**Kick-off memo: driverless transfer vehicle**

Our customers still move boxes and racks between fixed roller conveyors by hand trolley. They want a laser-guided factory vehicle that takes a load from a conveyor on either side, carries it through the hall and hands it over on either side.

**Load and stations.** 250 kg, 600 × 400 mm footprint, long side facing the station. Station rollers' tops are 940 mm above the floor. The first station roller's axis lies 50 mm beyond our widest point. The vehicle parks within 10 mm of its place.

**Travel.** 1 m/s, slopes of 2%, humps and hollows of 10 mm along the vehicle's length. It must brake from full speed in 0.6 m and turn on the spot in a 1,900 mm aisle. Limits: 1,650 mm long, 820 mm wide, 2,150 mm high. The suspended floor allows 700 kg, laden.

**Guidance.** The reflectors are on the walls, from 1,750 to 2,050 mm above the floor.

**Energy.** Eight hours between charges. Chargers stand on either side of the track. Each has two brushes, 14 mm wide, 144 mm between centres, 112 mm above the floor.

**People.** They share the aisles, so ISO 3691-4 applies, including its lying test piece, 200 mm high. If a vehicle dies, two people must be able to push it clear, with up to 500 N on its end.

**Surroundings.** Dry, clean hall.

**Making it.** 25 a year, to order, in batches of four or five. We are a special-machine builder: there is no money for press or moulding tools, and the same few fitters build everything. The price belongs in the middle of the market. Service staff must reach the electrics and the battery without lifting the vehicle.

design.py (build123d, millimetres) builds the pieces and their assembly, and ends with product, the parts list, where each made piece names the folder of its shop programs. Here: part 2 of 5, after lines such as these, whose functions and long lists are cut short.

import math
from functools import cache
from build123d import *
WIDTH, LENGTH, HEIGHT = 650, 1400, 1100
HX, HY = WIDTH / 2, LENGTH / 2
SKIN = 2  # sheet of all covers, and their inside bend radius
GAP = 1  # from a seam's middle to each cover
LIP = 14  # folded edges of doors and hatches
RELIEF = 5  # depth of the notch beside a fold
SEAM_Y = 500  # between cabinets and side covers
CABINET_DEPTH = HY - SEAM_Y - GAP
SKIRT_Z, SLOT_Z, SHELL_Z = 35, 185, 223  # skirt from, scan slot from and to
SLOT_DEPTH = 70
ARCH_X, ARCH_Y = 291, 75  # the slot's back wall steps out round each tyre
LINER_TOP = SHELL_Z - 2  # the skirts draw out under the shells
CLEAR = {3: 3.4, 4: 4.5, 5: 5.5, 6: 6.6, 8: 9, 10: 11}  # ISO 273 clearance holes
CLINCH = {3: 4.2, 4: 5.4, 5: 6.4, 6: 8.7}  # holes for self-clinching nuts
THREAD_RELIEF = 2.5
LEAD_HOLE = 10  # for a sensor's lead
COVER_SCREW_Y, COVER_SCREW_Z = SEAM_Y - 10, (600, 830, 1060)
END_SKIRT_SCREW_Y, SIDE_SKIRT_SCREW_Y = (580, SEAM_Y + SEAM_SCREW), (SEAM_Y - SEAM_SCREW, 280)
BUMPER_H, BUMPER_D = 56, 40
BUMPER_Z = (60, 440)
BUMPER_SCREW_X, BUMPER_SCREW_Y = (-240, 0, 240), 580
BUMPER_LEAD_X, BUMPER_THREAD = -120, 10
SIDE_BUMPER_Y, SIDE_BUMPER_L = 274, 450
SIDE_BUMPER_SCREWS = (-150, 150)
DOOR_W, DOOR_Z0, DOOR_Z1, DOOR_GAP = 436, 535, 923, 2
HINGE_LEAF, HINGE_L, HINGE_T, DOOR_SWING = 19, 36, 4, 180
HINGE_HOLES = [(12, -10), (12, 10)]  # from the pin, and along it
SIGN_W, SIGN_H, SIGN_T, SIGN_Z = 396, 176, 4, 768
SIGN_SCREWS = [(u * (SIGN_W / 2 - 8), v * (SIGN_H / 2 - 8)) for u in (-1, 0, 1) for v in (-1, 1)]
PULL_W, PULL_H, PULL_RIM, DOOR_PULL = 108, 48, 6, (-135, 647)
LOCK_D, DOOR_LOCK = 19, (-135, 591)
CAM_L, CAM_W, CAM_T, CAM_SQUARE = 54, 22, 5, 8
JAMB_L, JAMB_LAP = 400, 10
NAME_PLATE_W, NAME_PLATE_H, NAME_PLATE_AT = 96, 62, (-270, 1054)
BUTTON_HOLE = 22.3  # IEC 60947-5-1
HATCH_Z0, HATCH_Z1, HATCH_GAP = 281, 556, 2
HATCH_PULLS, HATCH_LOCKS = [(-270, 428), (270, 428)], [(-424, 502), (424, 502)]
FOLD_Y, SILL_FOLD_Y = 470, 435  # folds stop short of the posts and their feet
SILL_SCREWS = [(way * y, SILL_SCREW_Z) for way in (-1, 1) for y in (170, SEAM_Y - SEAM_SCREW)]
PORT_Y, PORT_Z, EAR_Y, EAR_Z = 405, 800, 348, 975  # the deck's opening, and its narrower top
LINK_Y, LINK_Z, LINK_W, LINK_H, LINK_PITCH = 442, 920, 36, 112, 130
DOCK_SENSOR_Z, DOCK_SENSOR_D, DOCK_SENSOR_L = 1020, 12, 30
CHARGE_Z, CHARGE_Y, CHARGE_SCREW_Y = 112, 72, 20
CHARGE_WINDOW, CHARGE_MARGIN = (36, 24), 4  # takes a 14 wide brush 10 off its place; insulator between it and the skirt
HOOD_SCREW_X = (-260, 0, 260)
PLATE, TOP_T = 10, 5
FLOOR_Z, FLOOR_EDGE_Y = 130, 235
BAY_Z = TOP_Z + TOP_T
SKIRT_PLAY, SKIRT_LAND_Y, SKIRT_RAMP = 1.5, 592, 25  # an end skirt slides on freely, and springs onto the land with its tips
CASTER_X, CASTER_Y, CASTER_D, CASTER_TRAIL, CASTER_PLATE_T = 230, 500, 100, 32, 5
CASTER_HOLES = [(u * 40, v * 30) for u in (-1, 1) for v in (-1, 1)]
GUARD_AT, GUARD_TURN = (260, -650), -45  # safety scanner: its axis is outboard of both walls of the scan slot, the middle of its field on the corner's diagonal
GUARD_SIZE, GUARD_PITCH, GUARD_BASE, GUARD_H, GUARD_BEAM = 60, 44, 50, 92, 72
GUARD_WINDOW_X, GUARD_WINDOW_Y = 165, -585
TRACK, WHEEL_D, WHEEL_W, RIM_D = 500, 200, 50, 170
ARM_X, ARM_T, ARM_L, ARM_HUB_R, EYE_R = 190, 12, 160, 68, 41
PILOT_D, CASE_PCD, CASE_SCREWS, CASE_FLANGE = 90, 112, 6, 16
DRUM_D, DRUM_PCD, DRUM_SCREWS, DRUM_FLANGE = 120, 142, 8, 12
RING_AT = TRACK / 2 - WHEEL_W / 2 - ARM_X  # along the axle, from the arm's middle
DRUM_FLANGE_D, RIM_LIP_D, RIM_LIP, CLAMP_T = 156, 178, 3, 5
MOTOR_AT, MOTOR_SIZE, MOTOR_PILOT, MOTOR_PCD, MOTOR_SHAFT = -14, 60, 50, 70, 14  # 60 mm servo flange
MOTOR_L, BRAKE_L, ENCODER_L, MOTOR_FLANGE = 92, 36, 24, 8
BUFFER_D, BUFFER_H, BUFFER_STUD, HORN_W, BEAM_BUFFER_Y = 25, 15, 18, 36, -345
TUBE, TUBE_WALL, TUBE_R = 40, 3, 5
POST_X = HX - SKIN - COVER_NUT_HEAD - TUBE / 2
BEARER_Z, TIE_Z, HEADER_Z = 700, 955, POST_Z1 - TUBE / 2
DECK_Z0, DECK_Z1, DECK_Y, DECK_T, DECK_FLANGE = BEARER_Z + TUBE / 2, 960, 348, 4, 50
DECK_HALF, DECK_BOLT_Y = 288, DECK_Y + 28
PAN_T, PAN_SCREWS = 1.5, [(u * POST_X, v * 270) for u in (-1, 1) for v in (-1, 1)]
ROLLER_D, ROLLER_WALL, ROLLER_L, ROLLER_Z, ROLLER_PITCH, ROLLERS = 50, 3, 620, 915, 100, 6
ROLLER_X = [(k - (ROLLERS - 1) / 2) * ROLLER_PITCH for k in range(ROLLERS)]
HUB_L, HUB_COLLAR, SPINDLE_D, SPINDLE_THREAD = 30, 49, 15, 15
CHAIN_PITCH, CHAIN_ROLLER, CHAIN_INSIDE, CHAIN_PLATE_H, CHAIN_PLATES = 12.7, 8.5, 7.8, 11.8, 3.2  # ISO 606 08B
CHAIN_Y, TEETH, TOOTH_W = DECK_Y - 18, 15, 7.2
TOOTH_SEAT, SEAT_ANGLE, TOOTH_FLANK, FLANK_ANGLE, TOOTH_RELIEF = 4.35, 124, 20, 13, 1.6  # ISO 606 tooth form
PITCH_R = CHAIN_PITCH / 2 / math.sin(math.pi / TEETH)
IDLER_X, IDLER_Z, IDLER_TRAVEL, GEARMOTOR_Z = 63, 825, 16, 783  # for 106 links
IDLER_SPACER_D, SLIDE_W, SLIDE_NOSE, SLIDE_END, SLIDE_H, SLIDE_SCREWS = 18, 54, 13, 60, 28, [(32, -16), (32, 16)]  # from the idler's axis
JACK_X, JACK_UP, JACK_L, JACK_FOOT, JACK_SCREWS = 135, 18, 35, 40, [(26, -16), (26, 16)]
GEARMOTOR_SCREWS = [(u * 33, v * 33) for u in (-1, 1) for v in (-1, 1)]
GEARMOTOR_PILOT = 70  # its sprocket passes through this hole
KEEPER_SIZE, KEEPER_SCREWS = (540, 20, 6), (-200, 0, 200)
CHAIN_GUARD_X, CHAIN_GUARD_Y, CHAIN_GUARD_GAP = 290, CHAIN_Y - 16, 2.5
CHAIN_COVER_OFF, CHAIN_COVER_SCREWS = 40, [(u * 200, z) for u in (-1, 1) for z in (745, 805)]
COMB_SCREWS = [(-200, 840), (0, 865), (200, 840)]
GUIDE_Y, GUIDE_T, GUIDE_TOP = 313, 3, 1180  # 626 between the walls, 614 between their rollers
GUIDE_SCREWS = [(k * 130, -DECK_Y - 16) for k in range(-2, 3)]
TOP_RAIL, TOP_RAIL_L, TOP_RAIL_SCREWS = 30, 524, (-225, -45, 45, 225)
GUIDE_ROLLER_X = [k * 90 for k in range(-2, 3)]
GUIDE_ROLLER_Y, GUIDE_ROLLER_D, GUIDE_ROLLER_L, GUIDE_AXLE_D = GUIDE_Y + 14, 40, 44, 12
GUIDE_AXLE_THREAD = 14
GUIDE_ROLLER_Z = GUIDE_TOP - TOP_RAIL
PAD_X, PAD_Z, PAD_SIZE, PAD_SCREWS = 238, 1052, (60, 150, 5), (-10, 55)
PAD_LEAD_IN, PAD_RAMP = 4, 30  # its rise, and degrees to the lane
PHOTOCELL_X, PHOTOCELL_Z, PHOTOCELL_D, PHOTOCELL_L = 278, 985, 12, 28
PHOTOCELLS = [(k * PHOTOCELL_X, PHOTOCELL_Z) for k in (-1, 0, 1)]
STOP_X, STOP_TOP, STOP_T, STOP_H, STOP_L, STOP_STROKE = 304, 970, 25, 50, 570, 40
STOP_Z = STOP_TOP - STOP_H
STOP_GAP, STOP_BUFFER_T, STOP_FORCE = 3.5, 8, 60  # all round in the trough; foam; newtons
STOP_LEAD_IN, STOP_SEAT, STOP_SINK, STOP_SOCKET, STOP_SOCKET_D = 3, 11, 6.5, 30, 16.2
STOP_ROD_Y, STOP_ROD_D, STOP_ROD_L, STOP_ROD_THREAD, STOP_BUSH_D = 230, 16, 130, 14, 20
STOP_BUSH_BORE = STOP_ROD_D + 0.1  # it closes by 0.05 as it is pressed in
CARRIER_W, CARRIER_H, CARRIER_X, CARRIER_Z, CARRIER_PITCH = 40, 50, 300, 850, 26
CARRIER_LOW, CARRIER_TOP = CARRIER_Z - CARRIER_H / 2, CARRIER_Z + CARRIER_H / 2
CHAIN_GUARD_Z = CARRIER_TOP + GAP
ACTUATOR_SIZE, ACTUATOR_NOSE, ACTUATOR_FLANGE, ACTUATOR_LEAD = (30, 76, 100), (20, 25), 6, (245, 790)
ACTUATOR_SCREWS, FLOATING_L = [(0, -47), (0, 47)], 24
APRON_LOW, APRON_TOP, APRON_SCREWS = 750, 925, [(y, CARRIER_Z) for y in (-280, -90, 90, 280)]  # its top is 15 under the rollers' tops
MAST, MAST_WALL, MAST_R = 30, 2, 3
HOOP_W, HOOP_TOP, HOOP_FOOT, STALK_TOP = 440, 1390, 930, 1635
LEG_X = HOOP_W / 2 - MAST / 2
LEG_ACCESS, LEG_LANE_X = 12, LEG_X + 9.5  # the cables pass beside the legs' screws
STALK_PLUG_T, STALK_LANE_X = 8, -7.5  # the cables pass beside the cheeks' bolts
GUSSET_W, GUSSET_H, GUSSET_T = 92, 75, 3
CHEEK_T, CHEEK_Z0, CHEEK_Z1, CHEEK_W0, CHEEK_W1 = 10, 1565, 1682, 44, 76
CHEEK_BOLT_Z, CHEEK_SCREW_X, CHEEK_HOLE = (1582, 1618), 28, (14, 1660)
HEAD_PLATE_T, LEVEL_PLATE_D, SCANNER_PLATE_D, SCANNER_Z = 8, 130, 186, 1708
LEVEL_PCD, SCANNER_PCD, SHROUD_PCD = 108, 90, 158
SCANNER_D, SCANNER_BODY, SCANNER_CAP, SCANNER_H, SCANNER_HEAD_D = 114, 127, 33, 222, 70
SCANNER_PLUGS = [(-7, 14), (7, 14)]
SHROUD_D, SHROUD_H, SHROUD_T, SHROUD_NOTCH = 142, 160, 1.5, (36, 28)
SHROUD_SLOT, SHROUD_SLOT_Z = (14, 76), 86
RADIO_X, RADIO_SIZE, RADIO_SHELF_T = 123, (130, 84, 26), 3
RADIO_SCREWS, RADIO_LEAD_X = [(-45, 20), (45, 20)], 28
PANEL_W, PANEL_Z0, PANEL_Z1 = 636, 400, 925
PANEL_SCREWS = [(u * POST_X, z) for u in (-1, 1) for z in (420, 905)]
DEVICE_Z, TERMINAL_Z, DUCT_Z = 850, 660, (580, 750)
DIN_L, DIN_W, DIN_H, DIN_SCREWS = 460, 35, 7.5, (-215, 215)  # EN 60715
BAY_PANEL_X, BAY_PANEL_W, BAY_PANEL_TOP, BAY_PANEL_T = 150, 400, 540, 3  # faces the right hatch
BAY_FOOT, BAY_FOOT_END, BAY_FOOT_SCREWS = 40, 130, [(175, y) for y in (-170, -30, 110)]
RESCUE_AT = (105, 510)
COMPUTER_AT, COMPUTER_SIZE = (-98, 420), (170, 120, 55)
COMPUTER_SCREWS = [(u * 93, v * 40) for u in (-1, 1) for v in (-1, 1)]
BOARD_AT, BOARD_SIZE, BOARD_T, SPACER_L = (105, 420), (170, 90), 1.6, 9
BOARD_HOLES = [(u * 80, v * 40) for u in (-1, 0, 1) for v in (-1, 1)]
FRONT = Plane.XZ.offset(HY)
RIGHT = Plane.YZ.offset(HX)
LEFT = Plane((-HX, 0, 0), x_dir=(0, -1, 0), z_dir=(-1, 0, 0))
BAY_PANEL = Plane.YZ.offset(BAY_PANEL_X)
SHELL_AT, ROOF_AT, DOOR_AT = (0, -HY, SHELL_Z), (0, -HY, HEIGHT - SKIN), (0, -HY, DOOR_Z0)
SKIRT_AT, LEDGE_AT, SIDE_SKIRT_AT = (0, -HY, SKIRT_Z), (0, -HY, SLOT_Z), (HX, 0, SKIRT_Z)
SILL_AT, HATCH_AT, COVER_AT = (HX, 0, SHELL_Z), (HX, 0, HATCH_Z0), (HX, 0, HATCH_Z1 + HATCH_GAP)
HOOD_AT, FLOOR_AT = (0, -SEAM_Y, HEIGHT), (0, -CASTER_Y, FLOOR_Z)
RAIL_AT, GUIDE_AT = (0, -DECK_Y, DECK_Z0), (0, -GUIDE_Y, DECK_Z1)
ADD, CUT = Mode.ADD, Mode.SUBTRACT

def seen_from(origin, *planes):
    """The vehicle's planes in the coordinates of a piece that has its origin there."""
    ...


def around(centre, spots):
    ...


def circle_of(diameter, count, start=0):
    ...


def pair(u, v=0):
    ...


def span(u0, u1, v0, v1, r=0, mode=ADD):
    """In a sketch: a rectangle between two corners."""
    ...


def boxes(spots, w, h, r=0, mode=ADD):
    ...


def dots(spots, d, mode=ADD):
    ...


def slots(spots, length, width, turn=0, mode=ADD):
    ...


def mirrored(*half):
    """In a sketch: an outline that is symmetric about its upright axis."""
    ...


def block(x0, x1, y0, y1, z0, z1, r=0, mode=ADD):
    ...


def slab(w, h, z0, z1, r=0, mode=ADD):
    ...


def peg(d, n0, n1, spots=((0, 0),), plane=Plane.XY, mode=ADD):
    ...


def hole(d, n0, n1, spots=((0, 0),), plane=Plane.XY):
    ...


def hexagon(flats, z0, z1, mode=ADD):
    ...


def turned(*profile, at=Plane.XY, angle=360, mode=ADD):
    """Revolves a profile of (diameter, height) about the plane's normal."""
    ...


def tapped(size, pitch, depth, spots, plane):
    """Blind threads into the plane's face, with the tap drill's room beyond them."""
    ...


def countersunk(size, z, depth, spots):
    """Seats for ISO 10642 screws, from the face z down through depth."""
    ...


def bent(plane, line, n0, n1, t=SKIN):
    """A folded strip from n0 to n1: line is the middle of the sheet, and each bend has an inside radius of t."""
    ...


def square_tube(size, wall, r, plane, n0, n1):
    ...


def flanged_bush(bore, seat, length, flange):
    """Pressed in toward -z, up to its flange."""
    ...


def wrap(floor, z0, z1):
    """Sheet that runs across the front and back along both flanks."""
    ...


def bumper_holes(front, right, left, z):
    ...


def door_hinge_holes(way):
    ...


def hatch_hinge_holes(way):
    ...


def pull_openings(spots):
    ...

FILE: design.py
def make_door():
    x, top, mid = DOOR_W / 2 - SKIN / 2, DOOR_Z1 - DOOR_Z0, SKIN / 2
    with BuildPart() as door:
        bent(Plane.XY, [(-x, LIP), (-x, mid), (x, mid), (x, LIP)], RELIEF, top - RELIEF)
        bent(Plane.YZ, [(LIP, mid), (mid, mid), (mid, top - mid), (LIP, top - mid)], RELIEF - DOOR_W / 2, DOOR_W / 2 - RELIEF)
        with BuildSketch(seen_from(DOOR_AT, FRONT)):
            pull_openings([DOOR_PULL])
            dots([DOOR_LOCK], LOCK_D + 0.3)
            dots(door_hinge_holes(-1) + around((0, SIGN_Z), SIGN_SCREWS), CLINCH[4])
        extrude(amount=-SKIN, mode=CUT)
    return door.part


def make_sign_panel():
    with BuildPart() as panel:
        slab(SIGN_W, SIGN_H, 0, SIGN_T, 4)
        hole(CLEAR[4], 0, SIGN_T, SIGN_SCREWS)
    return panel.part


def make_name_plate():
    with BuildPart() as plate:
        slab(NAME_PLATE_W, NAME_PLATE_H, 0, 1, 2)
    return plate.part


def make_lock_cam():
    with BuildPart() as cam:
        with BuildSketch():
            slots([((CAM_L - CAM_W / 2) / 2, 0)], CAM_L + CAM_W / 2, CAM_W)
            Rectangle(CAM_SQUARE + 0.3, CAM_SQUARE + 0.3, mode=CUT)
        extrude(amount=-CAM_T)
    return cam.part


def make_hood():
    """Covers the frame between a cabinet and the deck; leant on, it settles on the guide wall's foot."""
    side, top, end = seen_from(HOOD_AT, Plane.YZ, Plane.XY.offset(HEIGHT), Plane.XZ.offset(EAR_Y))
    y, z, half = -EAR_Y - SKIN / 2, HEIGHT - SKIN / 2, HX - SKIN - 0.5
    with BuildPart() as hood:
        bent(side, [(GAP - SEAM_Y - TUBE / 2, z), (y, z), (y, EAR_Z)], -half, half)
        with BuildSketch(end):
            span(SKIN - DECK_HALF, DECK_HALF - SKIN, DECK_Z1 + GUIDE_T + 0.5, EAR_Z)
        extrude(amount=SKIN)
        hole(CLEAR[5], -SKIN, 0, [(x, -SEAM_Y) for x in HOOD_SCREW_X], top)
        hole(LEAD_HOLE, 0, SKIN, PHOTOCELLS, end)
    return hood.part


# ---------------------------------------------------------------- skirts and flanks


def make_end_skirt():
    floor, front, right, left = seen_from(SKIRT_AT, Plane.XY, FRONT, RIGHT, LEFT)
    with BuildPart() as skirt:
        wrap(floor, SKIRT_Z, SLOT_Z)
        bumper_holes(front, right, left, BUMPER_Z[0])
        hole(CLEAR[5], -SKIN, 0, [(-y, FLOOR_Z + PLATE / 2) for y in END_SKIRT_SCREW_Y], right)
        hole(CLEAR[5], -SKIN, 0, [(y, FLOOR_Z + PLATE / 2) for y in END_SKIRT_SCREW_Y], left)
    return skirt.part


def make_slot_ledge():
    """Its right arm is slender and its left arm stands free of the skirt, so that both flanks can spring."""
    inner, rim, corner = SLOT_DEPTH + SKIN, 12, 25
    x, y = HX - rim, rim - HY
    with BuildPart() as ledge:
        with BuildSketch(seen_from(LEDGE_AT, Plane.XY.offset(SLOT_Z))):
            span(SKIN - HX, HX - SKIN, SKIN - HY, -SEAM_Y - GAP, SKIN)
            span(inner - HX, HX - inner, inner - HY, 0, mode=CUT)
            Polygon((GUARD_WINDOW_X, y + corner), (GUARD_WINDOW_X + corner, y), (x - corner, y), (x, y + corner), (x, GUARD_WINDOW_Y), (GUARD_WINDOW_X, GUARD_WINDOW_Y), align=None, mode=CUT)
            span(0, GUARD_AT[0] + GUARD_SIZE / 2 + SKIN, GUARD_WINDOW_Y, 0, mode=CUT)  # passes the scanner as the skirt slides on
            span(-HX, SKIN + SKIRT_PLAY - HX, SLOT_DEPTH - HY, 0, mode=CUT)
        extrude(amount=-SKIN)
    return ledge.part


def make_slot_liner():
    """The back of the scan slot, up to the safety scanner's corner."""
    x, y = SLOT_DEPTH + SKIN / 2 - HX, SLOT_DEPTH + SKIN / 2 - HY
    with BuildPart() as liner:
        bent(seen_from(LEDGE_AT, Plane.XY), [(x, -SEAM_Y - PLATE / 2 - GAP), (x, y), (GUARD_WINDOW_X, y)], SLOT_Z, LINER_TOP)
    return liner.part


SIDE_BUMPER_HOLES = [(y + u, BUMPER_Z[0]) for y in (-SIDE_BUMPER_Y, SIDE_BUMPER_Y) for u in SIDE_BUMPER_SCREWS]
SIDE_SKIRT_HOLES = [spot for y in SIDE_SKIRT_SCREW_Y for spot in pair(y, FLOOR_Z + PLATE / 2)]
COVER_HOLES = [spot for z in COVER_SCREW_Z for spot in pair(COVER_SCREW_Y, z)]
LINK_HOLES = [(y, LINK_Z + v) for y in (-LINK_Y, LINK_Y) for v in (-LINK_PITCH / 2, LINK_PITCH / 2)]
FLANK_X, FLANK_Y = HX - SKIN / 2, SEAM_Y - GAP  # middle of the flank's sheet, and its ends


def make_side_skirt():
    end, right = seen_from(SIDE_SKIRT_AT, Plane.XZ, RIGHT)
    z = SLOT_Z - SKIN / 2
    with BuildPart() as skirt:
        bent(end, [(FLANK_X, SKIRT_Z), (FLANK_X, z), (FLANK_X - SLOT_DEPTH, z), (FLANK_X - SLOT_DEPTH, LINER_TOP)], -FLANK_Y, FLANK_Y)
        with BuildSketch(right):
            dots(SIDE_SKIRT_HOLES + SIDE_BUMPER_HOLES + pair(CHARGE_SCREW_Y, CHARGE_Z), CLEAR[5])
            dots(pair(SIDE_BUMPER_Y, BUMPER_Z[0]), LEAD_HOLE)
            boxes(pair(CHARGE_Y, CHARGE_Z), *[size + 2 * CHARGE_MARGIN for size in CHARGE_WINDOW], 10)
        extrude(amount=-SKIN, mode=CUT)
        with BuildSketch(seen_from(SIDE_SKIRT_AT, Plane.XY.offset(SLOT_Z - SKIN))):
            span(0, ARCH_X - SKIN, SKIN - ARCH_Y, ARCH_Y - SKIN, SKIN)
            span(0, HX - SLOT_DEPTH + RELIEF, -ARCH_Y - GAP, ARCH_Y + GAP)
        extrude(amount=SHELL_Z - SLOT_Z, mode=CUT)
    return skirt.part


def make_wheel_arch():
    """Shuts the scan slot round the top of a tyre and its screws; the shadow that it casts stays inside the bumpers"""
    x, y, back = ARCH_X - SKIN / 2, ARCH_Y - SKIN / 2, HX - SLOT_DEPTH - SKIN
    with BuildPart() as arch:
        bent(seen_from((ARCH_X, 0, SLOT_Z), Plane.XY), [(back, -y), (x, -y), (x, y), (back, y)], SLOT_Z, LINER_TOP)
    return arch.part


def make_sill():
    """Its lower fold roofs the scan slot, which keeps fingers from the wheel."""
    end, right = seen_from(SILL_AT, Plane.XZ, RIGHT)
    top, low, high = HATCH_Z0 - HATCH_GAP, SHELL_Z + SKIN / 2, BAY_Z + SKIN / 2
    with BuildPart() as sill:
        with BuildSketch(right):
            span(-FLANK_Y, FLANK_Y, SHELL_Z, top)
            span(-SILL_FOLD_Y - SKIN, SILL_FOLD_Y + SKIN, BAY_Z + SKIN - RELIEF, top, mode=CUT)
            boxes([(0, SHELL_Z)], 2 * (SILL_FOLD_Y + SKIN), 2 * RELIEF, mode=CUT)
        extrude(amount=-SKIN)
        bent(end, [(HX - SLOT_DEPTH - SKIN, low), (FLANK_X, low), (FLANK_X, high), (HX - 28, high)], -SILL_FOLD_Y, SILL_FOLD_Y)
        hole(CLINCH[4], -SKIN, 0, hatch_hinge_holes(-1), right)
        hole(CLEAR[5], -SKIN, 0, SILL_SCREWS, right)
    return sill.part


def make_hatch():
    end, right = seen_from(HATCH_AT, Plane.XZ, RIGHT)
    low, high = HATCH_Z0 + SKIN / 2, HATCH_Z1 - SKIN / 2
    with BuildPart() as hatch:
        with BuildSketch(right):
            span(-FLANK_Y, FLANK_Y, HATCH_Z0, HATCH_Z1)
            boxes([(0, HATCH_Z0)], 2 * (SILL_FOLD_Y + SKIN), 2 * RELIEF, mode=CUT)
            boxes([(0, HATCH_Z1)], 2 * (FOLD_Y + SKIN), 2 * RELIEF, mode=CUT)
        extrude(amount=-SKIN)
        bent(end, [(HX - LIP, low), (FLANK_X, low), (FLANK_X, low + LIP)], -SILL_FOLD_Y, SILL_FOLD_Y)
        bent(end, [(HX - LIP, high), (FLANK_X, high), (FLANK_X, high - LIP)], -FOLD_Y, FOLD_Y)
        with BuildSketch(right):
            pull_openings(HATCH_PULLS)
            dots(HATCH_LOCKS, LOCK_D + 0.3)
            dots(hatch_hinge_holes(1), CLINCH[4])
        extrude(amount=-SKIN, mode=CUT)
    return hatch.part


def make_side_cover():
    """Its lower edge is stepped in as the hatch's jamb."""
    end, right = seen_from(COVER_AT, Plane.XZ, RIGHT)
    edge = HATCH_Z1 + HATCH_GAP
    z = edge + SKIN / 2
    with BuildPart() as cover:
        with BuildSketch(right):
            span(-FLANK_Y, FLANK_Y, edge, HEIGHT)
            boxes([(0, edge)], 2 * (FOLD_Y + SKIN), 2 * RELIEF, mode=CUT)
            span(-PORT_Y, PORT_Y, PORT_Z, EAR_Z, 3, CUT)
            span(-EAR_Y, EAR_Y, PORT_Z, HEIGHT, mode=CUT)
            boxes(pair(LINK_Y, LINK_Z), LINK_W + 1, LINK_H + 1, 2, CUT)
            dots(LINK_HOLES, CLEAR[4], CUT)
            dots(pair(LINK_Y, DOCK_SENSOR_Z), DOCK_SENSOR_D + 0.3, CUT)
            dots(COVER_HOLES, CLEAR[5], CUT)
        extrude(amount=-SKIN)
        bent(end, [(FLANK_X, z + LIP), (FLANK_X, z), (FLANK_X - LIP, z), (FLANK_X - LIP, HATCH_Z1 - JAMB_LAP)], -FOLD_Y, FOLD_Y)
    return cover.part


# ---------------------------------------------------------------- deck

CARRIER_HOLES = [spot for way in (-1, 1) for spot in pair(CARRIER_X, CARRIER_Z + way * CARRIER_PITCH / 2)]
TENSIONER_HOLES = [spot for x, z in around((IDLER_X, IDLER_Z), SLIDE_SCREWS) + around((JACK_X, IDLER_Z), JACK_SCREWS) for spot in pair(x, z)]
RAIL_NUTS = TENSIONER_HOLES + around((0, GEARMOTOR_Z), GEARMOTOR_SCREWS)


def make_deck_rail():
    """Front and rear are alike; gearmotor and chain tensioners are screwed to the rear one from outside"""
    side, web, floor = seen_from(RAIL_AT, Plane.YZ, Plane.XZ.offset(DECK_Y), Plane.XY)
    y, edge, low, high, half = -DECK_Y - DECK_T / 2, -DECK_Y - DECK_FLANGE, DECK_Z0 + DECK_T / 2, DECK_Z1 - DECK_T / 2, HX - 2 * SKIN
    with BuildPart() as rail:
        bent(side, [(edge, low), (y, low), (y, high), (edge, high)], -half, half, DECK_T)
        with BuildSketch(web):
            for way in (-1, 1):
                span(way * DECK_HALF, way * HX, CARRIER_TOP, DECK_Z1)
        extrude(amount=DECK_FLANGE, mode=CUT)
        with BuildSketch(web):
            dots([(x, ROLLER_Z) for x in ROLLER_X], 8.2)
            dots(CARRIER_HOLES, CLEAR[8])
            slots(pair(IDLER_X, IDLER_Z), IDLER_TRAVEL + IDLER_SPACER_D + 0.5, IDLER_SPACER_D + 0.5)
            dots([(0, GEARMOTOR_Z)], GEARMOTOR_PILOT + 0.5)
            dots(RAIL_NUTS, CLINCH[6])
            dots(pair(*ACTUATOR_LEAD), LEAD_HOLE)
            dots(CHAIN_COVER_SCREWS + COMB_SCREWS, 5)
        extrude(amount=DECK_T, mode=CUT)
        hole(CLEAR[8], DECK_Z0, DECK_Z0 + DECK_T, pair(POST_X, -DECK_BOLT_Y), floor)
        hole(CLINCH[6], DECK_Z1 - DECK_T, DECK_Z1, GUIDE_SCREWS, floor)
    return rail.part


def make_deck_pan():
    """Shuts the battery bay under the rollers"""
    with BuildPart() as pan:
        slab(WIDTH - 10, 2 * DECK_Y - 4, 0, PAN_T, 4)
        hole(CLEAR[5], 0, PAN_T, PAN_SCREWS)
    return pan.part


IDLER_STANDOFF = DECK_Y + DECK_T - CHAIN_Y - 6


def make_idler_spacer():
    """Runs in the deck rail's slot"""
    with BuildPart() as spacer:
        peg(IDLER_SPACER_D, 0, IDLER_STANDOFF)
        hole(10.2, 0, IDLER_STANDOFF)
    return spacer.part


def make_idler_slide():
    """Lies outside the rear rail with an idler bolted fast to it; the jack screw pushes on its flange, and two screws clamp it"""
    mid = DECK_T / 2
    with BuildPart() as slide:
        bent(Plane.XZ, [(-SLIDE_NOSE, mid), (SLIDE_END - mid, mid), (SLIDE_END - mid, SLIDE_H)], -SLIDE_W / 2, SLIDE_W / 2, DECK_T)
        with BuildSketch():
            Circle(CLEAR[10] / 2)
            slots(SLIDE_SCREWS, IDLER_TRAVEL + CLEAR[6], CLEAR[6])
        extrude(amount=DECK_T, mode=CUT)
    return slide.part


def make_jack_bracket():
    """Its screw points at the slide, and is turned through the deck's opening in the flank"""
    mid = DECK_T / 2
    with BuildPart() as bracket:
        bent(Plane.XZ, [(mid, SLIDE_H), (mid, mid), (JACK_FOOT, mid)], -SLIDE_W / 2, SLIDE_W / 2, DECK_T)
        hole(CLEAR[6], 0, DECK_T, JACK_SCREWS)
        hole(6, 0, DECK_T, [(0, JACK_UP)], Plane.YZ)
    return bracket.part


def make_chain_keeper():
    """Keeps the upper run down on the sprockets; z = 0 lies on the chain guard"""
    length, width, thick = KEEPER_SIZE
    with BuildPart() as keeper:
        slab(length, width, 0, thick)
        countersunk(4, thick, thick, [(x, 0) for x in KEEPER_SCREWS])
    return keeper.part


def make_chain_guard():
    """Hangs under the rear guide wall, drops over the rollers' hubs in front of the chain, and wraps both of its ends"""
    side, plan, face = seen_from((0, CHAIN_Y, DECK_Z1), Plane.YZ, Plane.XY, Plane.XZ.offset(-CHAIN_GUARD_Y))
    x, y, z = CHAIN_GUARD_X - SKIN / 2, CHAIN_GUARD_Y + SKIN / 2, DECK_Z1 - SKIN / 2
    with BuildPart() as guard:
        bent(side, [(DECK_Y - DECK_T, z), (y, z), (y, CHAIN_GUARD_Z)], RELIEF - CHAIN_GUARD_X, CHAIN_GUARD_X - RELIEF)
        bent(plan, [(-x, DECK_Y - SKIN), (-x, y), (x, y), (x, DECK_Y - SKIN)], CHAIN_GUARD_Z, DECK_Z1 - RELIEF)
        with BuildSketch(face):
            width, drop = HUB_COLLAR + 2 * CHAIN_GUARD_GAP, ROLLER_Z - CHAIN_GUARD_Z
            slots([(x, CHAIN_GUARD_Z) for x in ROLLER_X], 2 * drop + width, width, 90)
        extrude(amount=-SKIN, mode=CUT)
        hole(CLEAR[4], -SKIN, 0, [(x, 0) for x in KEEPER_SCREWS])
    return guard.part


def make_chain_cover():
    """Shuts the chain in from the deck pan up to the carriers; with a side cover and an apron off, it draws out under them"""
    half = CARRIER_X + CARRIER_W / 2 - GAP
    with BuildPart() as cover:
        with BuildSketch(Plane((0, -CARRIER_LOW, 0))):
            span(-half, half, DECK_Z0 + PAN_T + 2, CARRIER_LOW - GAP, 4)
            dots(CHAIN_COVER_SCREWS, CLEAR[5], CUT)
        extrude(amount=SKIN)
    return cover.part


def make_roller_comb():
    """Carries the chain cover on up to the rollers' axes, where it laps the chain guard; it stays in place"""
    half = CARRIER_X - CARRIER_W / 2 - GAP
    with BuildPart() as comb:
        with BuildSketch(Plane((0, -ROLLER_Z, 0))):
            mirrored((half, CARRIER_LOW), (half, ROLLER_Z - 15), (ROLLER_X[-1], ROLLER_Z - 15), (ROLLER_X[-1], ROLLER_Z))
            dots([(x, ROLLER_Z) for x in ROLLER_X], ROLLER_D + 2 * CHAIN_GUARD_GAP, CUT)
            dots(COMB_SCREWS, CLEAR[5], CUT)
        extrude(amount=SKIN)
    return comb.part


def make_nip_guard():
    """Stands 3 from an end roller, with x = 0 on the carrier; its ears reach to the apron, and shut the ends of the stop bar's trough"""
    face, plan = seen_from((0, 0, CARRIER_Z), Plane.YZ, Plane.XY)
    x, y, ear, half = CARRIER_W - GAP, STOP_L / 2 + STOP_GAP + SKIN / 2, CARRIER_TOP + GAP, DECK_Y - CHAIN_COVER_OFF - SKIN - GAP
    with BuildPart() as guard:
        with BuildSketch(face):
            span(-half, half, CARRIER_LOW, ear - RELIEF, 4)
            span(-STOP_L / 2, STOP_L / 2, CARRIER_LOW, APRON_TOP)
            dots(APRON_SCREWS, CLEAR[5], CUT)
        extrude(amount=-SKIN)
        bent(plan, [(x, -y), (-SKIN / 2, -y), (-SKIN / 2, y), (x, y)], ear, APRON_TOP)
    return guard.part


def make_guide_wall():
    side, wall, floor = seen_from(GUIDE_AT, Plane.YZ, Plane.XZ.offset(GUIDE_Y), Plane.XY.offset(DECK_Z1))
    y, z = -GUIDE_Y - GUIDE_T / 2, DECK_Z1 + GUIDE_T / 2
    with BuildPart() as guide:
        bent(side, [(2 - DECK_Y - DECK_FLANGE, z), (y, z), (y, GUIDE_TOP)], -DECK_HALF, DECK_HALF, GUIDE_T)
        with BuildSketch(wall):
            for way in (-1, 1):
                Polygon((way * DECK_HALF, GUIDE_TOP - 50), (way * DECK_HALF, GUIDE_TOP), (way * TOP_RAIL_L / 2, GUIDE_TOP), align=None)
            boxes([(x, GUIDE_ROLLER_Z - GUIDE_ROLLER_L / 2 - 2) for x in GUIDE_ROLLER_X], GUIDE_ROLLER_D, GUIDE_ROLLER_L + 8, 3)
            dots([(x, GUIDE_TOP - TOP_RAIL / 2) for x in TOP_RAIL_SCREWS], CLEAR[5])
            dots([spot for v in PAD_SCREWS for spot in pair(PAD_X, PAD_Z + v)], CLINCH[5])
            dots(PHOTOCELLS, PHOTOCELL_D)
        extrude(amount=GUIDE_T, mode=CUT)
        hole(CLEAR[6], 0, GUIDE_T, GUIDE_SCREWS, floor)
        hole(CLEAR[4], 0, GUIDE_T, [(x, -CHAIN_Y) for x in KEEPER_SCREWS], floor)
    return guide.part


def make_top_rail():
    """y = 0 lies on the guide wall; the guide rollers hang from its underside."""
    underside = Plane((0, 0, 0), x_dir=(1, 0, 0), z_dir=(0, 0, -1))
    with BuildPart() as rail:
        block(-TOP_RAIL_L / 2, TOP_RAIL_L / 2, -TOP_RAIL, 0, 0, TOP_RAIL)
        tapped(8, 1.25, 16, [(x, GUIDE_ROLLER_Y - GUIDE_Y - GUIDE_T) for x in GUIDE_ROLLER_X], underside)
        tapped(5, 0.8, 12, [(x, TOP_RAIL / 2) for x in TOP_RAIL_SCREWS], Plane((0, 0, 0), x_dir=(-1, 0, 0), z_dir=(0, 1, 0)))
    return rail.part


def make_guide_roller():
    with BuildPart() as roller:
        peg(GUIDE_ROLLER_D, 0, GUIDE_ROLLER_L)
        hole(GUIDE_AXLE_D, 0, GUIDE_ROLLER_L)
        chamfer(roller.edges().filter_by(GeomType.CIRCLE), 1)
    return roller.part


def make_guide_axle():
    """A shoulder screw with a slotted head"""
    shank, head = GUIDE_AXLE_D - 0.1, GUIDE_ROLLER_L + 0.5
    with BuildPart() as axle:
        turned((0, -GUIDE_AXLE_THREAD), (6, -GUIDE_AXLE_THREAD), (8, 1 - GUIDE_AXLE_THREAD), (8, -THREAD_RELIEF), (6.2, -THREAD_RELIEF), (6.2, 0), (shank, 0),
               (shank, head), (18, head), (18, head + 3.5), (17, head + 4), (0, head + 4))
        slab(20, 2, head + 2, head + 4, mode=CUT)
    return axle.part


def make_entry_pad():
    """Its ramps centre a load that arrives 10 off the lane."""
    width, height, thick = PAD_SIZE
    with BuildPart() as pad:
        with BuildSketch(Plane.XZ):
            mirrored((width / 2, 0), (width / 2, thick - PAD_LEAD_IN), (width / 2 - PAD_LEAD_IN / math.tan(math.radians(PAD_RAMP)), thick))
        extrude(amount=height / 2, both=True)
        countersunk(5, thick, thick, [(0, v) for v in PAD_SCREWS])
    return pad.part


def make_stop_carrier():
    """Ties the deck rails together, and carries one stop; the actuator hangs under it"""
    x, half = STOP_X - CARRIER_X, CARRIER_H / 2
    with BuildPart() as carrier:
        Box(CARRIER_W, 2 * DECK_Y, CARRIER_H)
        hole(STOP_BUSH_D, -half, half, [(x, -STOP_ROD_Y), (x, STOP_ROD_Y)])
        hole(ACTUATOR_NOSE[0] + 1, -half, half, [(x, 0)])
        tapped(5, 0.8, 12, around((x, 0), ACTUATOR_SCREWS), Plane((0, 0, -half), x_dir=(1, 0, 0), z_dir=(0, 0, -1)))
        for way in (-1, 1):
            tapped(5, 0.8, 12, [(y, z - CARRIER_Z) for y, z in APRON_SCREWS], Plane((way * CARRIER_W / 2, 0, 0), x_dir=(0, 1, 0), z_dir=(way, 0, 0)))
            tapped(8, 1.25, 14, pair(CARRIER_PITCH / 2), Plane((0, way * DECK_Y, 0), x_dir=(0, 0, 1), z_dir=(0, way, 0)))
    return carrier.part


def make_stop_bush():
    return flanged_bush(STOP_BUSH_BORE, STOP_BUSH_D, CARRIER_H, 26)

def make_stop_rod():
    d = STOP_ROD_D - 0.1
    with BuildPart() as rod:
        turned((0, 0), (d - 1, 0), (d, -0.5), (d, 1 - STOP_ROD_L), (d - 2, -STOP_ROD_L), (0, -STOP_ROD_L))
        tapped(6, 1, STOP_ROD_THREAD, [(0, 0)], Plane.XY)
    return rod.part


def make_stop_bar():
    """Its screws and rods have play in their holes, and are tightened with the rods in their bushes."""
    rods = [(0, -STOP_ROD_Y), (0, STOP_ROD_Y)]
    with BuildPart() as bar:
        slab(STOP_T, STOP_L, 0, STOP_H)
        chamfer(bar.edges().group_by(Axis.Z)[-1].sort_by(Axis.X)[-1], STOP_LEAD_IN)
        hole(CLEAR[6], 0, STOP_H, [(0, 0), *rods])
        hole(STOP_SEAT, STOP_H - STOP_SINK, STOP_H, [(0, 0), *rods])
        hole(STOP_SOCKET_D, 0, STOP_SOCKET, rods)
    return bar.part


def make_stop_buffer():
    """Cellular polyurethane over the bar's whole inner face, so that it has no edge to shear with"""
    with BuildPart() as buffer:
        slab(STOP_L, STOP_H, 0, STOP_BUFFER_T)
    return buffer.part


def make_apron():
    with BuildPart() as apron:
        with BuildSketch(seen_from((0, 0, APRON_LOW), Plane.YZ)):
            span(GAP - DECK_Y, DECK_Y - GAP, APRON_LOW, APRON_TOP, 4)
            dots(APRON_SCREWS, CLEAR[5], CUT)
        extrude(amount=SKIN)
    return apron.part


# ---------------------------------------------------------------- mast


def hoop_leg(hand):
    """Mitred at the top, its long side toward +x (hand 1) or -x. The screws go in through the front wall, and clamp the rear one."""
    top, screws = HOOP_TOP - MAST / 2 - HOOP_FOOT, [(0, z - HOOP_FOOT) for z in (TIE_Z, HEADER_Z)]
    with BuildPart() as leg:
        square_tube(MAST, MAST_WALL, MAST_R, Plane.XY, 0, top + MAST)
        split(bisect_by=Plane((0, 0, top), z_dir=(hand, 0, -1)))
        hole(CLEAR[6], -MAST, 0, screws, Plane.XZ)
        hole(LEG_ACCESS, 0, MAST, screws, Plane.XZ)
    return leg.part


def make_right_hoop_leg():
    return hoop_leg(1)


def make_left_hoop_leg():
    return hoop_leg(-1)


def make_hoop_beam():
    with BuildPart() as beam:
        square_tube(MAST, MAST_WALL, MAST_R, Plane.YZ, -HOOP_W, HOOP_W)
        for way in (-1, 1):
            split(bisect_by=Plane((way * LEG_X, 0, 0), z_dir=(-way, 0, 1)))
        hole(22, 0, MAST)  # the scanner's cables
        hole(LEAD_HOLE, 0, MAST, [(RADIO_LEAD_X, 0)])
    return beam.part


def make_stalk():
    with BuildPart() as stalk:
        square_tube(MAST, MAST_WALL, MAST_R, Plane.XY, 0, STALK_TOP - HOOP_TOP)
        hole(CLEAR[6], -MAST, MAST, [(0, z - HOOP_TOP) for z in CHEEK_BOLT_Z], Plane.XZ)
    return stalk.part


def make_stalk_plug():
    """Grips the scanner's cables where they enter the stalk"""
    side = MAST - 2 * MAST_WALL + 0.2
    with BuildPart() as plug:
        slab(side, side, -STALK_PLUG_T, 0, MAST_R - MAST_WALL)
        hole(6, -STALK_PLUG_T, 0, [(STALK_LANE_X, y) for y, _ in SCANNER_PLUGS])
    return plug.part


def make_gusset():
    with BuildPart() as gusset:
        with BuildSketch():
            mirrored((GUSSET_W / 2, 5 - MAST), (GUSSET_W / 2, 18), (MAST / 2, GUSSET_H))
        extrude(amount=GUSSET_T)
    return gusset.part


def make_radio_shelf():
    with BuildPart() as shelf:
        slab(RADIO_SIZE[0] + 6, RADIO_SIZE[1] + 6, 0, RADIO_SHELF_T, 4)
        hole(CLEAR[4], 0, RADIO_SHELF_T, RADIO_SCREWS)
    return shelf.part


def make_head_cheek():
    top = CHEEK_Z1 - CHEEK_Z0
    with BuildPart() as cheek:
        with BuildSketch():
            mirrored((CHEEK_W0 / 2 - 8, 0), (CHEEK_W0 / 2, 8), (CHEEK_W0 / 2, top - 48), (CHEEK_W1 / 2, top - 26), (CHEEK_W1 / 2, top))
            dots([(x, z - CHEEK_Z0) for x, z in [(0, z) for z in CHEEK_BOLT_Z] + pair(*CHEEK_HOLE)], CLEAR[6], CUT)
            slots([(0, STALK_TOP - CHEEK_Z0 + 4)], 32, 10, mode=CUT)
        extrude(amount=CHEEK_T)
        tapped(5, 0.8, 12, pair(CHEEK_SCREW_X, CHEEK_T / 2), Plane((0, top, 0), x_dir=(-1, 0, 0), z_dir=(0, 1, 0)))
    return cheek.part


LEVEL_HOLES = [spot for way in (-1, 1) for spot in pair(CHEEK_SCREW_X, way * (MAST + CHEEK_T) / 2)]
LEVEL_SCREWS, SCANNER_SCREWS, SHROUD_SCREWS = circle_of(LEVEL_PCD, 3, 90), circle_of(SCANNER_PCD, 3), circle_of(SHROUD_PCD, 3, 60)


def make_level_plate():
    with BuildPart() as plate:
        peg(LEVEL_PLATE_D, 0, HEAD_PLATE_T)
        hole(CLEAR[5], 0, HEAD_PLATE_T, LEVEL_HOLES)
        hole(CLEAR[6], 0, HEAD_PLATE_T, LEVEL_SCREWS)
        hole(10, 0, HEAD_PLATE_T, SCANNER_SCREWS)  # the scanner comes off while the levelling stays set
    return plate.part


def make_scanner_plate():
    with BuildPart() as plate:
        peg(SCANNER_PLATE_D, -HEAD_PLATE_T, 0)
        hole(6, -HEAD_PLATE_T, 0, LEVEL_SCREWS)
        hole(CLEAR[5], -HEAD_PLATE_T, 0, SCANNER_SCREWS)
        hole(4, -HEAD_PLATE_T, 0, SHROUD_SCREWS)
    return plate.part


def make_shroud():
    """Rolled, with its seam above the plugs' notch; the slot shows the scanner's lamps."""
    with BuildPart() as shroud:
        peg(SHROUD_D, 0, SHROUD_H)
        hole(SHROUD_D - 2 * SHROUD_T, 0, SHROUD_H)
        with BuildSketch(Plane.XZ):
            slots([(0, SHROUD_SLOT_Z)], SHROUD_SLOT[1], SHROUD_SLOT[0], 90)
        extrude(amount=SHROUD_D, mode=CUT)
        notch = math.degrees(SHROUD_NOTCH[0] / SHROUD_D)
        turned((0, 0), (2 * SHROUD_D, 0), (2 * SHROUD_D, SHROUD_NOTCH[1]), (0, SHROUD_NOTCH[1]), at=Plane.XY.rotated((0, 0, -notch)), angle=2 * notch, mode=CUT)
    return shroud.part


def make_shroud_lid():
    with BuildPart() as lid:
        peg(SHROUD_D, 0, SHROUD_T)
        hole(SCANNER_HEAD_D + 8, 0, SHROUD_T)
    return lid.part


def make_shroud_foot():
    with BuildPart() as foot:
        with BuildSketch():
            Circle(SHROUD_PCD / 2 + 7)
            Circle(SHROUD_D / 2 - 4, mode=CUT)
            span(0, SHROUD_PCD, -SHROUD_NOTCH[0] / 2, SHROUD_NOTCH[0] / 2, mode=CUT)
            dots(SHROUD_SCREWS, CLEAR[4], CUT)
        extrude(amount=SHROUD_T)
    return foot.part


# ---------------------------------------------------------------- electrics

DIN_HOLES = [(x, z) for z in (TERMINAL_Z, DEVICE_Z) for x in DIN_SCREWS]
DUCT_HOLES = [(x, z) for z in DUCT_Z for x in DIN_SCREWS]


def make_backplate():
    with BuildPart() as plate:
        with BuildSketch(Plane((0, -PANEL_Z0, 0))):
            span(-PANEL_W / 2, PANEL_W / 2, PANEL_Z0, PANEL_Z1, 4)
            dots(PANEL_SCREWS, CLEAR[5], CUT)
            dots(DIN_HOLES + DUCT_HOLES, CLINCH[4], CUT)
            slots(pair(262, IDLER_Z), 110, 30, 90, CUT)  # cable ways to the deck
        extrude(amount=-SKIN)
    return plate.part


def make_bay_panel():
    """Carries the computer and the board, with their screws and plugs toward the right hatch."""
    end, face, floor = seen_from((BAY_PANEL_X, 0, BAY_Z), Plane.XZ, BAY_PANEL, Plane.XY.offset(BAY_Z))
    x, z, half = BAY_PANEL_X - BAY_PANEL_T / 2, BAY_Z + BAY_PANEL_T / 2, BAY_PANEL_W / 2
    with BuildPart() as panel:
        bent(end, [(x, BAY_PANEL_TOP), (x, z), (BAY_PANEL_X + BAY_FOOT, z)], -BAY_FOOT_END, half, BAY_PANEL_T)
        with BuildSketch(face):
            span(0, half, BAY_Z + 2 * RELIEF, BAY_PANEL_TOP, 4)
        extrude(amount=-BAY_PANEL_T)
        hole(CLINCH[4], -BAY_PANEL_T, 0, around(COMPUTER_AT, COMPUTER_SCREWS), face)
        hole(CLINCH[3], -BAY_PANEL_T, 0, around(BOARD_AT, BOARD_HOLES), face)
        hole(BUTTON_HOLE, -BAY_PANEL_T, 0, [RESCUE_AT], face)
        hole(CLEAR[5], 0, BAY_PANEL_T, BAY_FOOT_SCREWS, floor)
    return panel.part


def make_interface_board():
    with BuildPart() as board:
        slab(*BOARD_SIZE, 0, BOARD_T)
        hole(3.2, 0, BOARD_T, BOARD_HOLES)
    return board.part


# ---------------------------------------------------------------- bought: travel drive

CASE_END = ARM_T / 2 + CASE_FLANGE
DRUM_END = RING_AT + WHEEL_W + 2
STUB_D, DRUM_BORE, HUB_BEARING_W = 85, 110, 13  # on two 61817 bearings
STUB_END = DRUM_END - 12
MOTOR_SCREWS = circle_of(MOTOR_PCD, 4, 45)


def make_reducer_case():
    """About the axle, z = 0 in the middle of the arm, z outward."""
    with BuildPart() as case:
        turned((MOTOR_PILOT, MOTOR_AT), (PILOT_D - 2, MOTOR_AT), (PILOT_D - 0.04, MOTOR_AT + 1), (PILOT_D - 0.04, ARM_T / 2), (130, ARM_T / 2), (130, CASE_END), (STUB_D, CASE_END),
               (STUB_D, STUB_END), (66, STUB_END), (66, CASE_END + 6), (30, CASE_END + 6), (30, MOTOR_AT + 4), (MOTOR_PILOT, MOTOR_AT + 4))
        hole(6, ARM_T / 2, CASE_END - 1, circle_of(CASE_PCD, CASE_SCREWS))
        hole(5, MOTOR_AT, MOTOR_AT + 12, MOTOR_SCREWS)
    return case.part


def make_reducer_drum():
    """The output: its flange carries the wheel, its core is the planet carrier."""
    low, pilot = RING_AT - DRUM_FLANGE, DRUM_D - 0.04
    with BuildPart() as drum:
        turned((DRUM_BORE, low), (DRUM_FLANGE_D, low), (DRUM_FLANGE_D, RING_AT), (pilot, RING_AT), (pilot, DRUM_END - 1), (pilot - 2, DRUM_END), (0, DRUM_END), (0, STUB_END),
               (16, STUB_END), (16, CASE_END + 8), (64, CASE_END + 8), (64, STUB_END + 1), (DRUM_BORE, STUB_END + 1))
        hole(6, low, RING_AT, circle_of(DRUM_PCD, DRUM_SCREWS))
        hole(4, DRUM_END - 3, DRUM_END, circle_of(56, 8))
    return drum.part


def make_reducer_bearing():
    with BuildPart() as bearing:
        peg(DRUM_BORE - 0.06, 0, HUB_BEARING_W)
        hole(STUB_D, 0, HUB_BEARING_W)
    return bearing.part


def make_reducer_seal():
    with BuildPart() as seal:
        turned((STUB_D, 0), (DRUM_BORE - 3, 0), (DRUM_BORE + 0.8, 6), (DRUM_BORE + 0.8, 7), (DRUM_BORE - 4, 7), (DRUM_BORE - 6, 2), (STUB_D + 4, 2), (STUB_D + 4, 7), (STUB_D, 7))
    return seal.part


def make_reducer_sun():
    with BuildPart() as sun:
        turned((0, MOTOR_AT + 6), (29.9, MOTOR_AT + 6), (29.9, CASE_END + 4), (14, CASE_END + 4), (14, STUB_END - 0.5), (0, STUB_END - 0.5))
        hole(MOTOR_SHAFT, MOTOR_AT, MOTOR_AT + 30)
        block(0, MOTOR_SHAFT / 2 + 2.3, -2.5, 2.5, MOTOR_AT, MOTOR_AT + 30, mode=CUT)
    return sun.part


def motor_section(z0, z1):
    with BuildSketch(Plane.XY.offset(z0)) as section:
        Rectangle(MOTOR_SIZE, MOTOR_SIZE)
        boxes(circle_of(MOTOR_SIZE * math.sqrt(2), 4, 45), 22, 22, 4, CUT)
    extrude(section.sketch, amount=z1 - z0, dir=(0, 0, 1))


MOTOR_PLUGS = (-MOTOR_L + 14, -MOTOR_L - BRAKE_L / 2, -MOTOR_L - BRAKE_L - ENCODER_L / 2)  # power, brake, encoder
PLUG_TOP = MOTOR_SIZE / 2 + 14


def motor_plug(k):
    block(-11, 11, MOTOR_SIZE / 2, PLUG_TOP, MOTOR_PLUGS[k] - 8, MOTOR_PLUGS[k] + 8)


def make_motor_stator():
    """z = 0 is the flange's face; the plugs are toward +y."""
    with BuildPart() as stator:
        slab(MOTOR_SIZE, MOTOR_SIZE, -MOTOR_FLANGE, 0, 4)
        motor_section(-MOTOR_L, -MOTOR_FLANGE)
        peg(MOTOR_PILOT - 0.03, 0, 3)
        motor_plug(0)
        hole(CLEAR[5], -MOTOR_FLANGE, 0, MOTOR_SCREWS)
        hole(MOTOR_SHAFT + 1.06, -MOTOR_L, 3)
        hole(33, 12 - MOTOR_L, -14)
    return stator.part


def make_motor_rotor():
    with BuildPart() as rotor:
        peg(MOTOR_SHAFT + 1, -MOTOR_L - BRAKE_L - 10, 3)
        peg(32, 12.2 - MOTOR_L, -14.2)
        peg(44, -MOTOR_L - 16, -MOTOR_L - 12)  # brake disc
        peg(MOTOR_SHAFT, 3, 30)
        block(0, MOTOR_SHAFT / 2 + 2, -2.5, 2.5, 8, 28)  # DIN 6885 key
    return rotor.part


def make_motor_brake():
    with BuildPart() as brake:
        motor_section(-MOTOR_L - BRAKE_L, -MOTOR_L)
        motor_plug(1)
        hole(MOTOR_SHAFT + 2, -MOTOR_L - BRAKE_L, -MOTOR_L)
        hole(46, -MOTOR_L - 16.3, -MOTOR_L - 11.7)
    return brake.part


def make_motor_encoder():
    front = -MOTOR_L - BRAKE_L
    with BuildPart() as encoder:
        motor_section(front - ENCODER_L, front)
        motor_plug(2)
        hole(36, front - 14, front)
    return encoder.part


def make_tyre():
    with BuildPart() as tyre:
        peg(WHEEL_D, 0, WHEEL_W)
        fillet(tyre.edges().filter_by(GeomType.CIRCLE), 5)
        hole(RIM_D, 0, WHEEL_W)
    return tyre.part


def make_caster_plate():
    with BuildPart() as plate:
        slab(100, 85, -CASTER_PLATE_T, 0, 8)
        peg(64, -13, -CASTER_PLATE_T)
        peg(20, -22, -13)
        peg(30, -24, -22)
        hole(CLEAR[8], -CASTER_PLATE_T, 0, CASTER_HOLES)
    return plate.part


def make_caster_fork():
    axle = CASTER_D / 2 - FLOOR_Z
    with BuildPart() as fork:
        with BuildSketch(Plane.YZ):
            Polygon((-24, -18), (CASTER_TRAIL - 12, axle - 6), (CASTER_TRAIL + 12, axle - 6), (CASTER_TRAIL + 12, axle + 10), (28, -18), align=None)
            dots([(CASTER_TRAIL, axle)], 28)
        extrude(amount=22, both=True)
        slab(38, 200, -FLOOR_Z, -21.9, mode=CUT)
        peg(64, -21.9, -13.05)
        hole(20.1, -22, 0)
        peg(12, -26, 26, [(CASTER_TRAIL, axle)], Plane.YZ)
    return fork.part


def make_caster_wheel():
    with BuildPart() as wheel:
        peg(CASTER_D, -16, 16)
        fillet(wheel.edges().filter_by(GeomType.CIRCLE), 5)
        for way in (-1, 1):
            hole(76, way * 8, way * 16)
        peg(30, -18.8, 18.8)
        hole(12.1, -19, 19)
    return wheel.part


def make_rocker_buffer():
    with BuildPart() as buffer:
        peg(BUFFER_D, 0, BUFFER_H)
        peg(6, -BUFFER_STUD, 0)
    return buffer.part


def make_static_strap():
    """Drags on the floor, and earths the chassis."""
    with BuildPart() as strap:
        bent(Plane.YZ, [(-14, -1.5), (18, -1.5), (50, 1.5 - FLOOR_Z), (80, 1.5 - FLOOR_Z)], -12, 12, 3)
        hole(CLEAR[6], -3, 0)
    return strap.part


# ---------------------------------------------------------------- bought: deck

GEARMOTOR_SIZE, GEARMOTOR_L, GEARHEAD_L = 80, 112, 46


def sprocket_teeth(z):
    """A ring of teeth about the height z, their sides relieved toward the tips."""
    step, seat = 360 / TEETH, Vector(PITCH_R, 0)
    normal = Vector(-1, 0).rotate(Axis.Z, -SEAT_ANGLE / 2)
    root = seat + normal * TOOTH_SEAT
    tip = root + (normal - normal.rotate(Axis.Z, FLANK_ANGLE)) * TOOTH_FLANK
    with BuildSketch(Plane.XY.offset(z - TOOTH_W / 2)) as outline:
        with BuildLine():
            for k in range(TEETH):
                tip_in, root_in, floor, root_out, tip_out = [Vector(p).rotate(Axis.Z, k * step) for p in ((tip.X, -tip.Y), (root.X, -root.Y), (PITCH_R - TOOTH_SEAT, 0), root, tip)]
                RadiusArc(tip_in, root_in, -TOOTH_FLANK)
                ThreePointArc(root_in, floor, root_out)
                RadiusArc(root_out, tip_out, -TOOTH_FLANK)
                Line(tip_out, tip_in.rotate(Axis.Z, step))
        make_face()
        Circle(HUB_COLLAR / 2 - 1, mode=CUT)
    extrude(outline.sketch, amount=TOOTH_W, dir=(0, 0, 1))
    outside = 2 * tip.length + 1
    for way in (-1, 1):
        side = z + way * TOOTH_W / 2
        turned((outside - 12, side), (outside, side), (outside, side - way * TOOTH_RELIEF), mode=CUT)


def make_roller_tube():
    """With its plain end toward -z."""
    end = ROLLER_L / 2
    with BuildPart() as tube:
        peg(ROLLER_D, -end, end)
        hole(ROLLER_D - 2 * ROLLER_WALL, -end, end)
        peg(HUB_COLLAR, -end - HUB_L, -end)
        hole(SPINDLE_D + 0.06, -end - HUB_L, -end)
    return tube.part


def make_sprocket_hub():
    with BuildPart() as hub:
        peg(HUB_COLLAR, 0, HUB_L)
        sprocket_teeth(CHAIN_Y - ROLLER_L / 2)
        hole(SPINDLE_D + 0.06, 0, HUB_L)
    return hub.part


def make_roller_spindle():
    """Stands still between the deck rails."""
    with BuildPart() as spindle:
        peg(SPINDLE_D, -DECK_Y, DECK_Y)
        for way in (-1, 1):
            peg(SPINDLE_D + 5, way * (ROLLER_L / 2 + HUB_L + 0.1), way * DECK_Y)
            hole(8, way * (DECK_Y - SPINDLE_THREAD), way * DECK_Y)
    return spindle.part


def make_gearmotor_case():
    """z = 0 lies on the deck rail, the shaft points to +z."""
    with BuildPart() as case:
        slab(GEARMOTOR_SIZE, GEARMOTOR_SIZE, -GEARHEAD_L, 0, 6)
        peg(GEARMOTOR_SIZE - 2, -GEARMOTOR_L, -GEARHEAD_L)
        peg(GEARMOTOR_PILOT, 0, 3)
        hole(15.06, -30, 3)
        hole(24.2, -30, -19.9)
        hole(CLEAR[6], -GEARHEAD_L, 0, GEARMOTOR_SCREWS)
    return case.part


def make_gearmotor_shaft():
    with BuildPart() as shaft:
        peg(15, -20, 34)
        peg(24, -29.9, -20)
        block(0, 9.5, -2.5, 2.5, 10, 32)  # DIN 6885 key
    return shaft.part


def make_motor_sprocket():
    with BuildPart() as sprocket:
        peg(HUB_COLLAR, -7.5, 16)
        sprocket_teeth(0)
        hole(15, -8, 16)
        block(0, 9.8, -2.5, 2.5, -8, 16, mode=CUT)
        hole(5, 0, HUB_COLLAR, [(0, 10)], Plane.XZ)
    return sprocket.part


def make_idler_sprocket():
    with BuildPart() as sprocket:
        peg(HUB_COLLAR, -5.5, 5.5)
        sprocket_teeth(0)
        hole(20.06, -6, 6)
        hole(24.1, -2.05, 2.05)
    return sprocket.part


def make_idler_race():
    with BuildPart() as race:
        peg(20, -6, 6)
        peg(24, -2, 2)
        hole(10.1, -6, 6)
    return race.part


CHAIN_WHEELS = [(ROLLER_X[0], ROLLER_Z, 1), (ROLLER_X[-1], ROLLER_Z, 1), (IDLER_X, IDLER_Z, -1), (0, GEARMOTOR_Z, 1), (-IDLER_X, IDLER_Z, -1)]  # 1: inside the loop


def chain_line(outward):
    """The closed line that runs so far outside the chain's middle."""
    wheels, runs = [(Vector(x, z - ROLLER_Z), side * PITCH_R + outward) for x, z, side in CHAIN_WHEELS], []
    for (a, ra), (b, rb) in zip(wheels, wheels[1:] + wheels[:1]):
        normal = (b - a).normalized().rotate(Axis.Z, math.degrees(math.acos((ra - rb) / (b - a).length)))
        runs.append((a + normal * ra, b + normal * rb))
    with BuildLine() as line:
        for (start, end), (onward, _) in zip(runs, runs[1:] + runs[:1]):
            Line(start, end)
            TangentArc(end, onward, tangent=end - start)
    return line.wire()


def make_chain():
    """Link plates as two bands; the rollers that sit in the teeth are left out"""
    middle, band = chain_line(0), Face(chain_line(CHAIN_PLATE_H / 2), [chain_line(-CHAIN_PLATE_H / 2)])
    links = round(middle.length / CHAIN_PITCH)
    centres = [Vector(x, 0) for x in ROLLER_X] + [Vector(x, z - ROLLER_Z) for x, z, _ in CHAIN_WHEELS]
    rollers = [p for k in range(links) if min(((p := middle @ (k / links)) - c).length for c in centres) > PITCH_R + CHAIN_ROLLER]
    with BuildPart() as chain:
        for way in (-1, 1):
            extrude(Pos(0, 0, way * CHAIN_INSIDE / 2) * band, amount=CHAIN_PLATES, dir=(0, 0, way))
        peg(CHAIN_ROLLER, -CHAIN_INSIDE / 2, CHAIN_INSIDE / 2, rollers)
    return chain.part


ROD_TOP = STOP_Z - FLOATING_L - CARRIER_LOW


def make_actuator_case():
    """z = 0 lies under the carrier, and its nose stands in it."""
    (w, d, h), (nose, nose_l) = ACTUATOR_SIZE, ACTUATOR_NOSE
    with BuildPart() as case:
        slab(w, d, -h, 0, 10)
        slab(w, d + 36, -ACTUATOR_FLANGE, 0, 6)
        peg(nose, 0, nose_l)
        hole(16, nose_l - 12 - STOP_STROKE, nose_l - 6)
        hole(12.06, nose_l - 6, nose_l)
        hole(CLEAR[5], -ACTUATOR_FLANGE, 0, ACTUATOR_SCREWS)
    return case.part


def make_actuator_rod():
    top = ACTUATOR_NOSE[1] - 6
    with BuildPart() as rod:
        peg(15.9, top - 6, top)
        peg(12, top, ROD_TOP)
        hole(6, ROD_TOP - 13, ROD_TOP)
    return rod.part


def make_floating_joint():
    """Lets the bar give sideways under the load's blow, so that only the guide rods take it."""
    with BuildPart() as joint:
        peg(6, -10, 0)
        peg(18, 0, FLOATING_L - 8)
        hexagon(13, FLOATING_L - 8, FLOATING_L)
        hole(6, FLOATING_L - 13, FLOATING_L)
    return joint.part


def make_cover_standoff():
    with BuildPart() as standoff:
        hexagon(8, 0, CHAIN_COVER_OFF)
        peg(5, -6, 0)
        hole(5, CHAIN_COVER_OFF - 12, CHAIN_COVER_OFF)
    return standoff.part


def make_photocell():
    """z = 0 is flush with the guide wall's face, and its lock nut bears behind."""
    with BuildPart() as photocell:
        turned((0, 0), (PHOTOCELL_D - 4, 0), (PHOTOCELL_D - 4, 0.5), (PHOTOCELL_D, 0.5), (PHOTOCELL_D, PHOTOCELL_L - 4), (8, PHOTOCELL_L), (0, PHOTOCELL_L))
        hexagon(17, GUIDE_T, GUIDE_T + 4)
    return photocell.part


# ---------------------------------------------------------------- bought: outside fittings


def bumper_section(plane):
    """The rubber's D section; it stands out along the plane's x."""
    with BuildSketch(plane) as section:
        slots([(0, 0)], 2 * BUMPER_D, BUMPER_H)
        span(-BUMPER_D, 0, -BUMPER_H, BUMPER_H, mode=CUT)
    return section.sketch


def make_end_bumper():
    """A switching edge on its aluminium carrier, mitred round both corners, with flat end caps; y = 0 lies on the cabinet's face."""
    with BuildPart() as bumper:
        with BuildLine():
            Polyline((HX, CABINET_DEPTH), (HX, 0), (-HX, 0), (-HX, CABINET_DEPTH))
        sweep(bumper_section(Plane((HX, CABINET_DEPTH, 0), x_dir=(1, 0, 0), z_dir=(0, -1, 0))), transition=Transition.RIGHT)
        for way in (-1, 1):
            hole(5, way * HX, way * (HX + BUMPER_THREAD), [(HY - BUMPER_SCREW_Y, 0)], Plane.YZ)
        hole(5, 0, BUMPER_THREAD, [(x, 0) for x in BUMPER_SCREW_X], Plane.XZ)
    return bumper.part


def make_side_bumper():
    """Carries a lower end bumper's profile on along the skirt."""
    with BuildPart() as bumper:
        extrude(bumper_section(Plane.XZ), amount=SIDE_BUMPER_L / 2, both=True)
        hole(5, 0, BUMPER_THREAD, [(y, 0) for y in SIDE_BUMPER_SCREWS], Plane.YZ)
    return bumper.part


HINGE_PIN = Plane((0, 0, HINGE_T), x_dir=(1, 0, 0), z_dir=(0, 1, 0))


def make_fixed_leaf():
    """The pin lies along y; this leaf is toward +x."""
    half = HINGE_L / 2
    with BuildPart() as leaf:
        block(0.3, HINGE_LEAF, -half, half, 0, HINGE_T)
        peg(2 * HINGE_T, -half, half, plane=HINGE_PIN)
        hole(2 * HINGE_T + 0.4, -half / 2 - 0.1, half / 2 + 0.1, plane=HINGE_PIN)
        peg(4, -half, half, plane=HINGE_PIN)
        countersunk(4, HINGE_T, HINGE_T, HINGE_HOLES)
    return leaf.part


def make_moving_leaf():
    half = HINGE_L / 2
    with BuildPart() as leaf:
        block(-HINGE_LEAF, -0.3, -half, half, 0, HINGE_T)
        for way in (-1, 1):
            hole(2 * HINGE_T + 0.4, way * half / 2, way * half, plane=HINGE_PIN)
        peg(2 * HINGE_T, -half / 2, half / 2, plane=HINGE_PIN)
        hole(4.08, -half, half, plane=HINGE_PIN)
        countersunk(4, HINGE_T, HINGE_T, [(-u, v) for u, v in HINGE_HOLES])
    return leaf.part
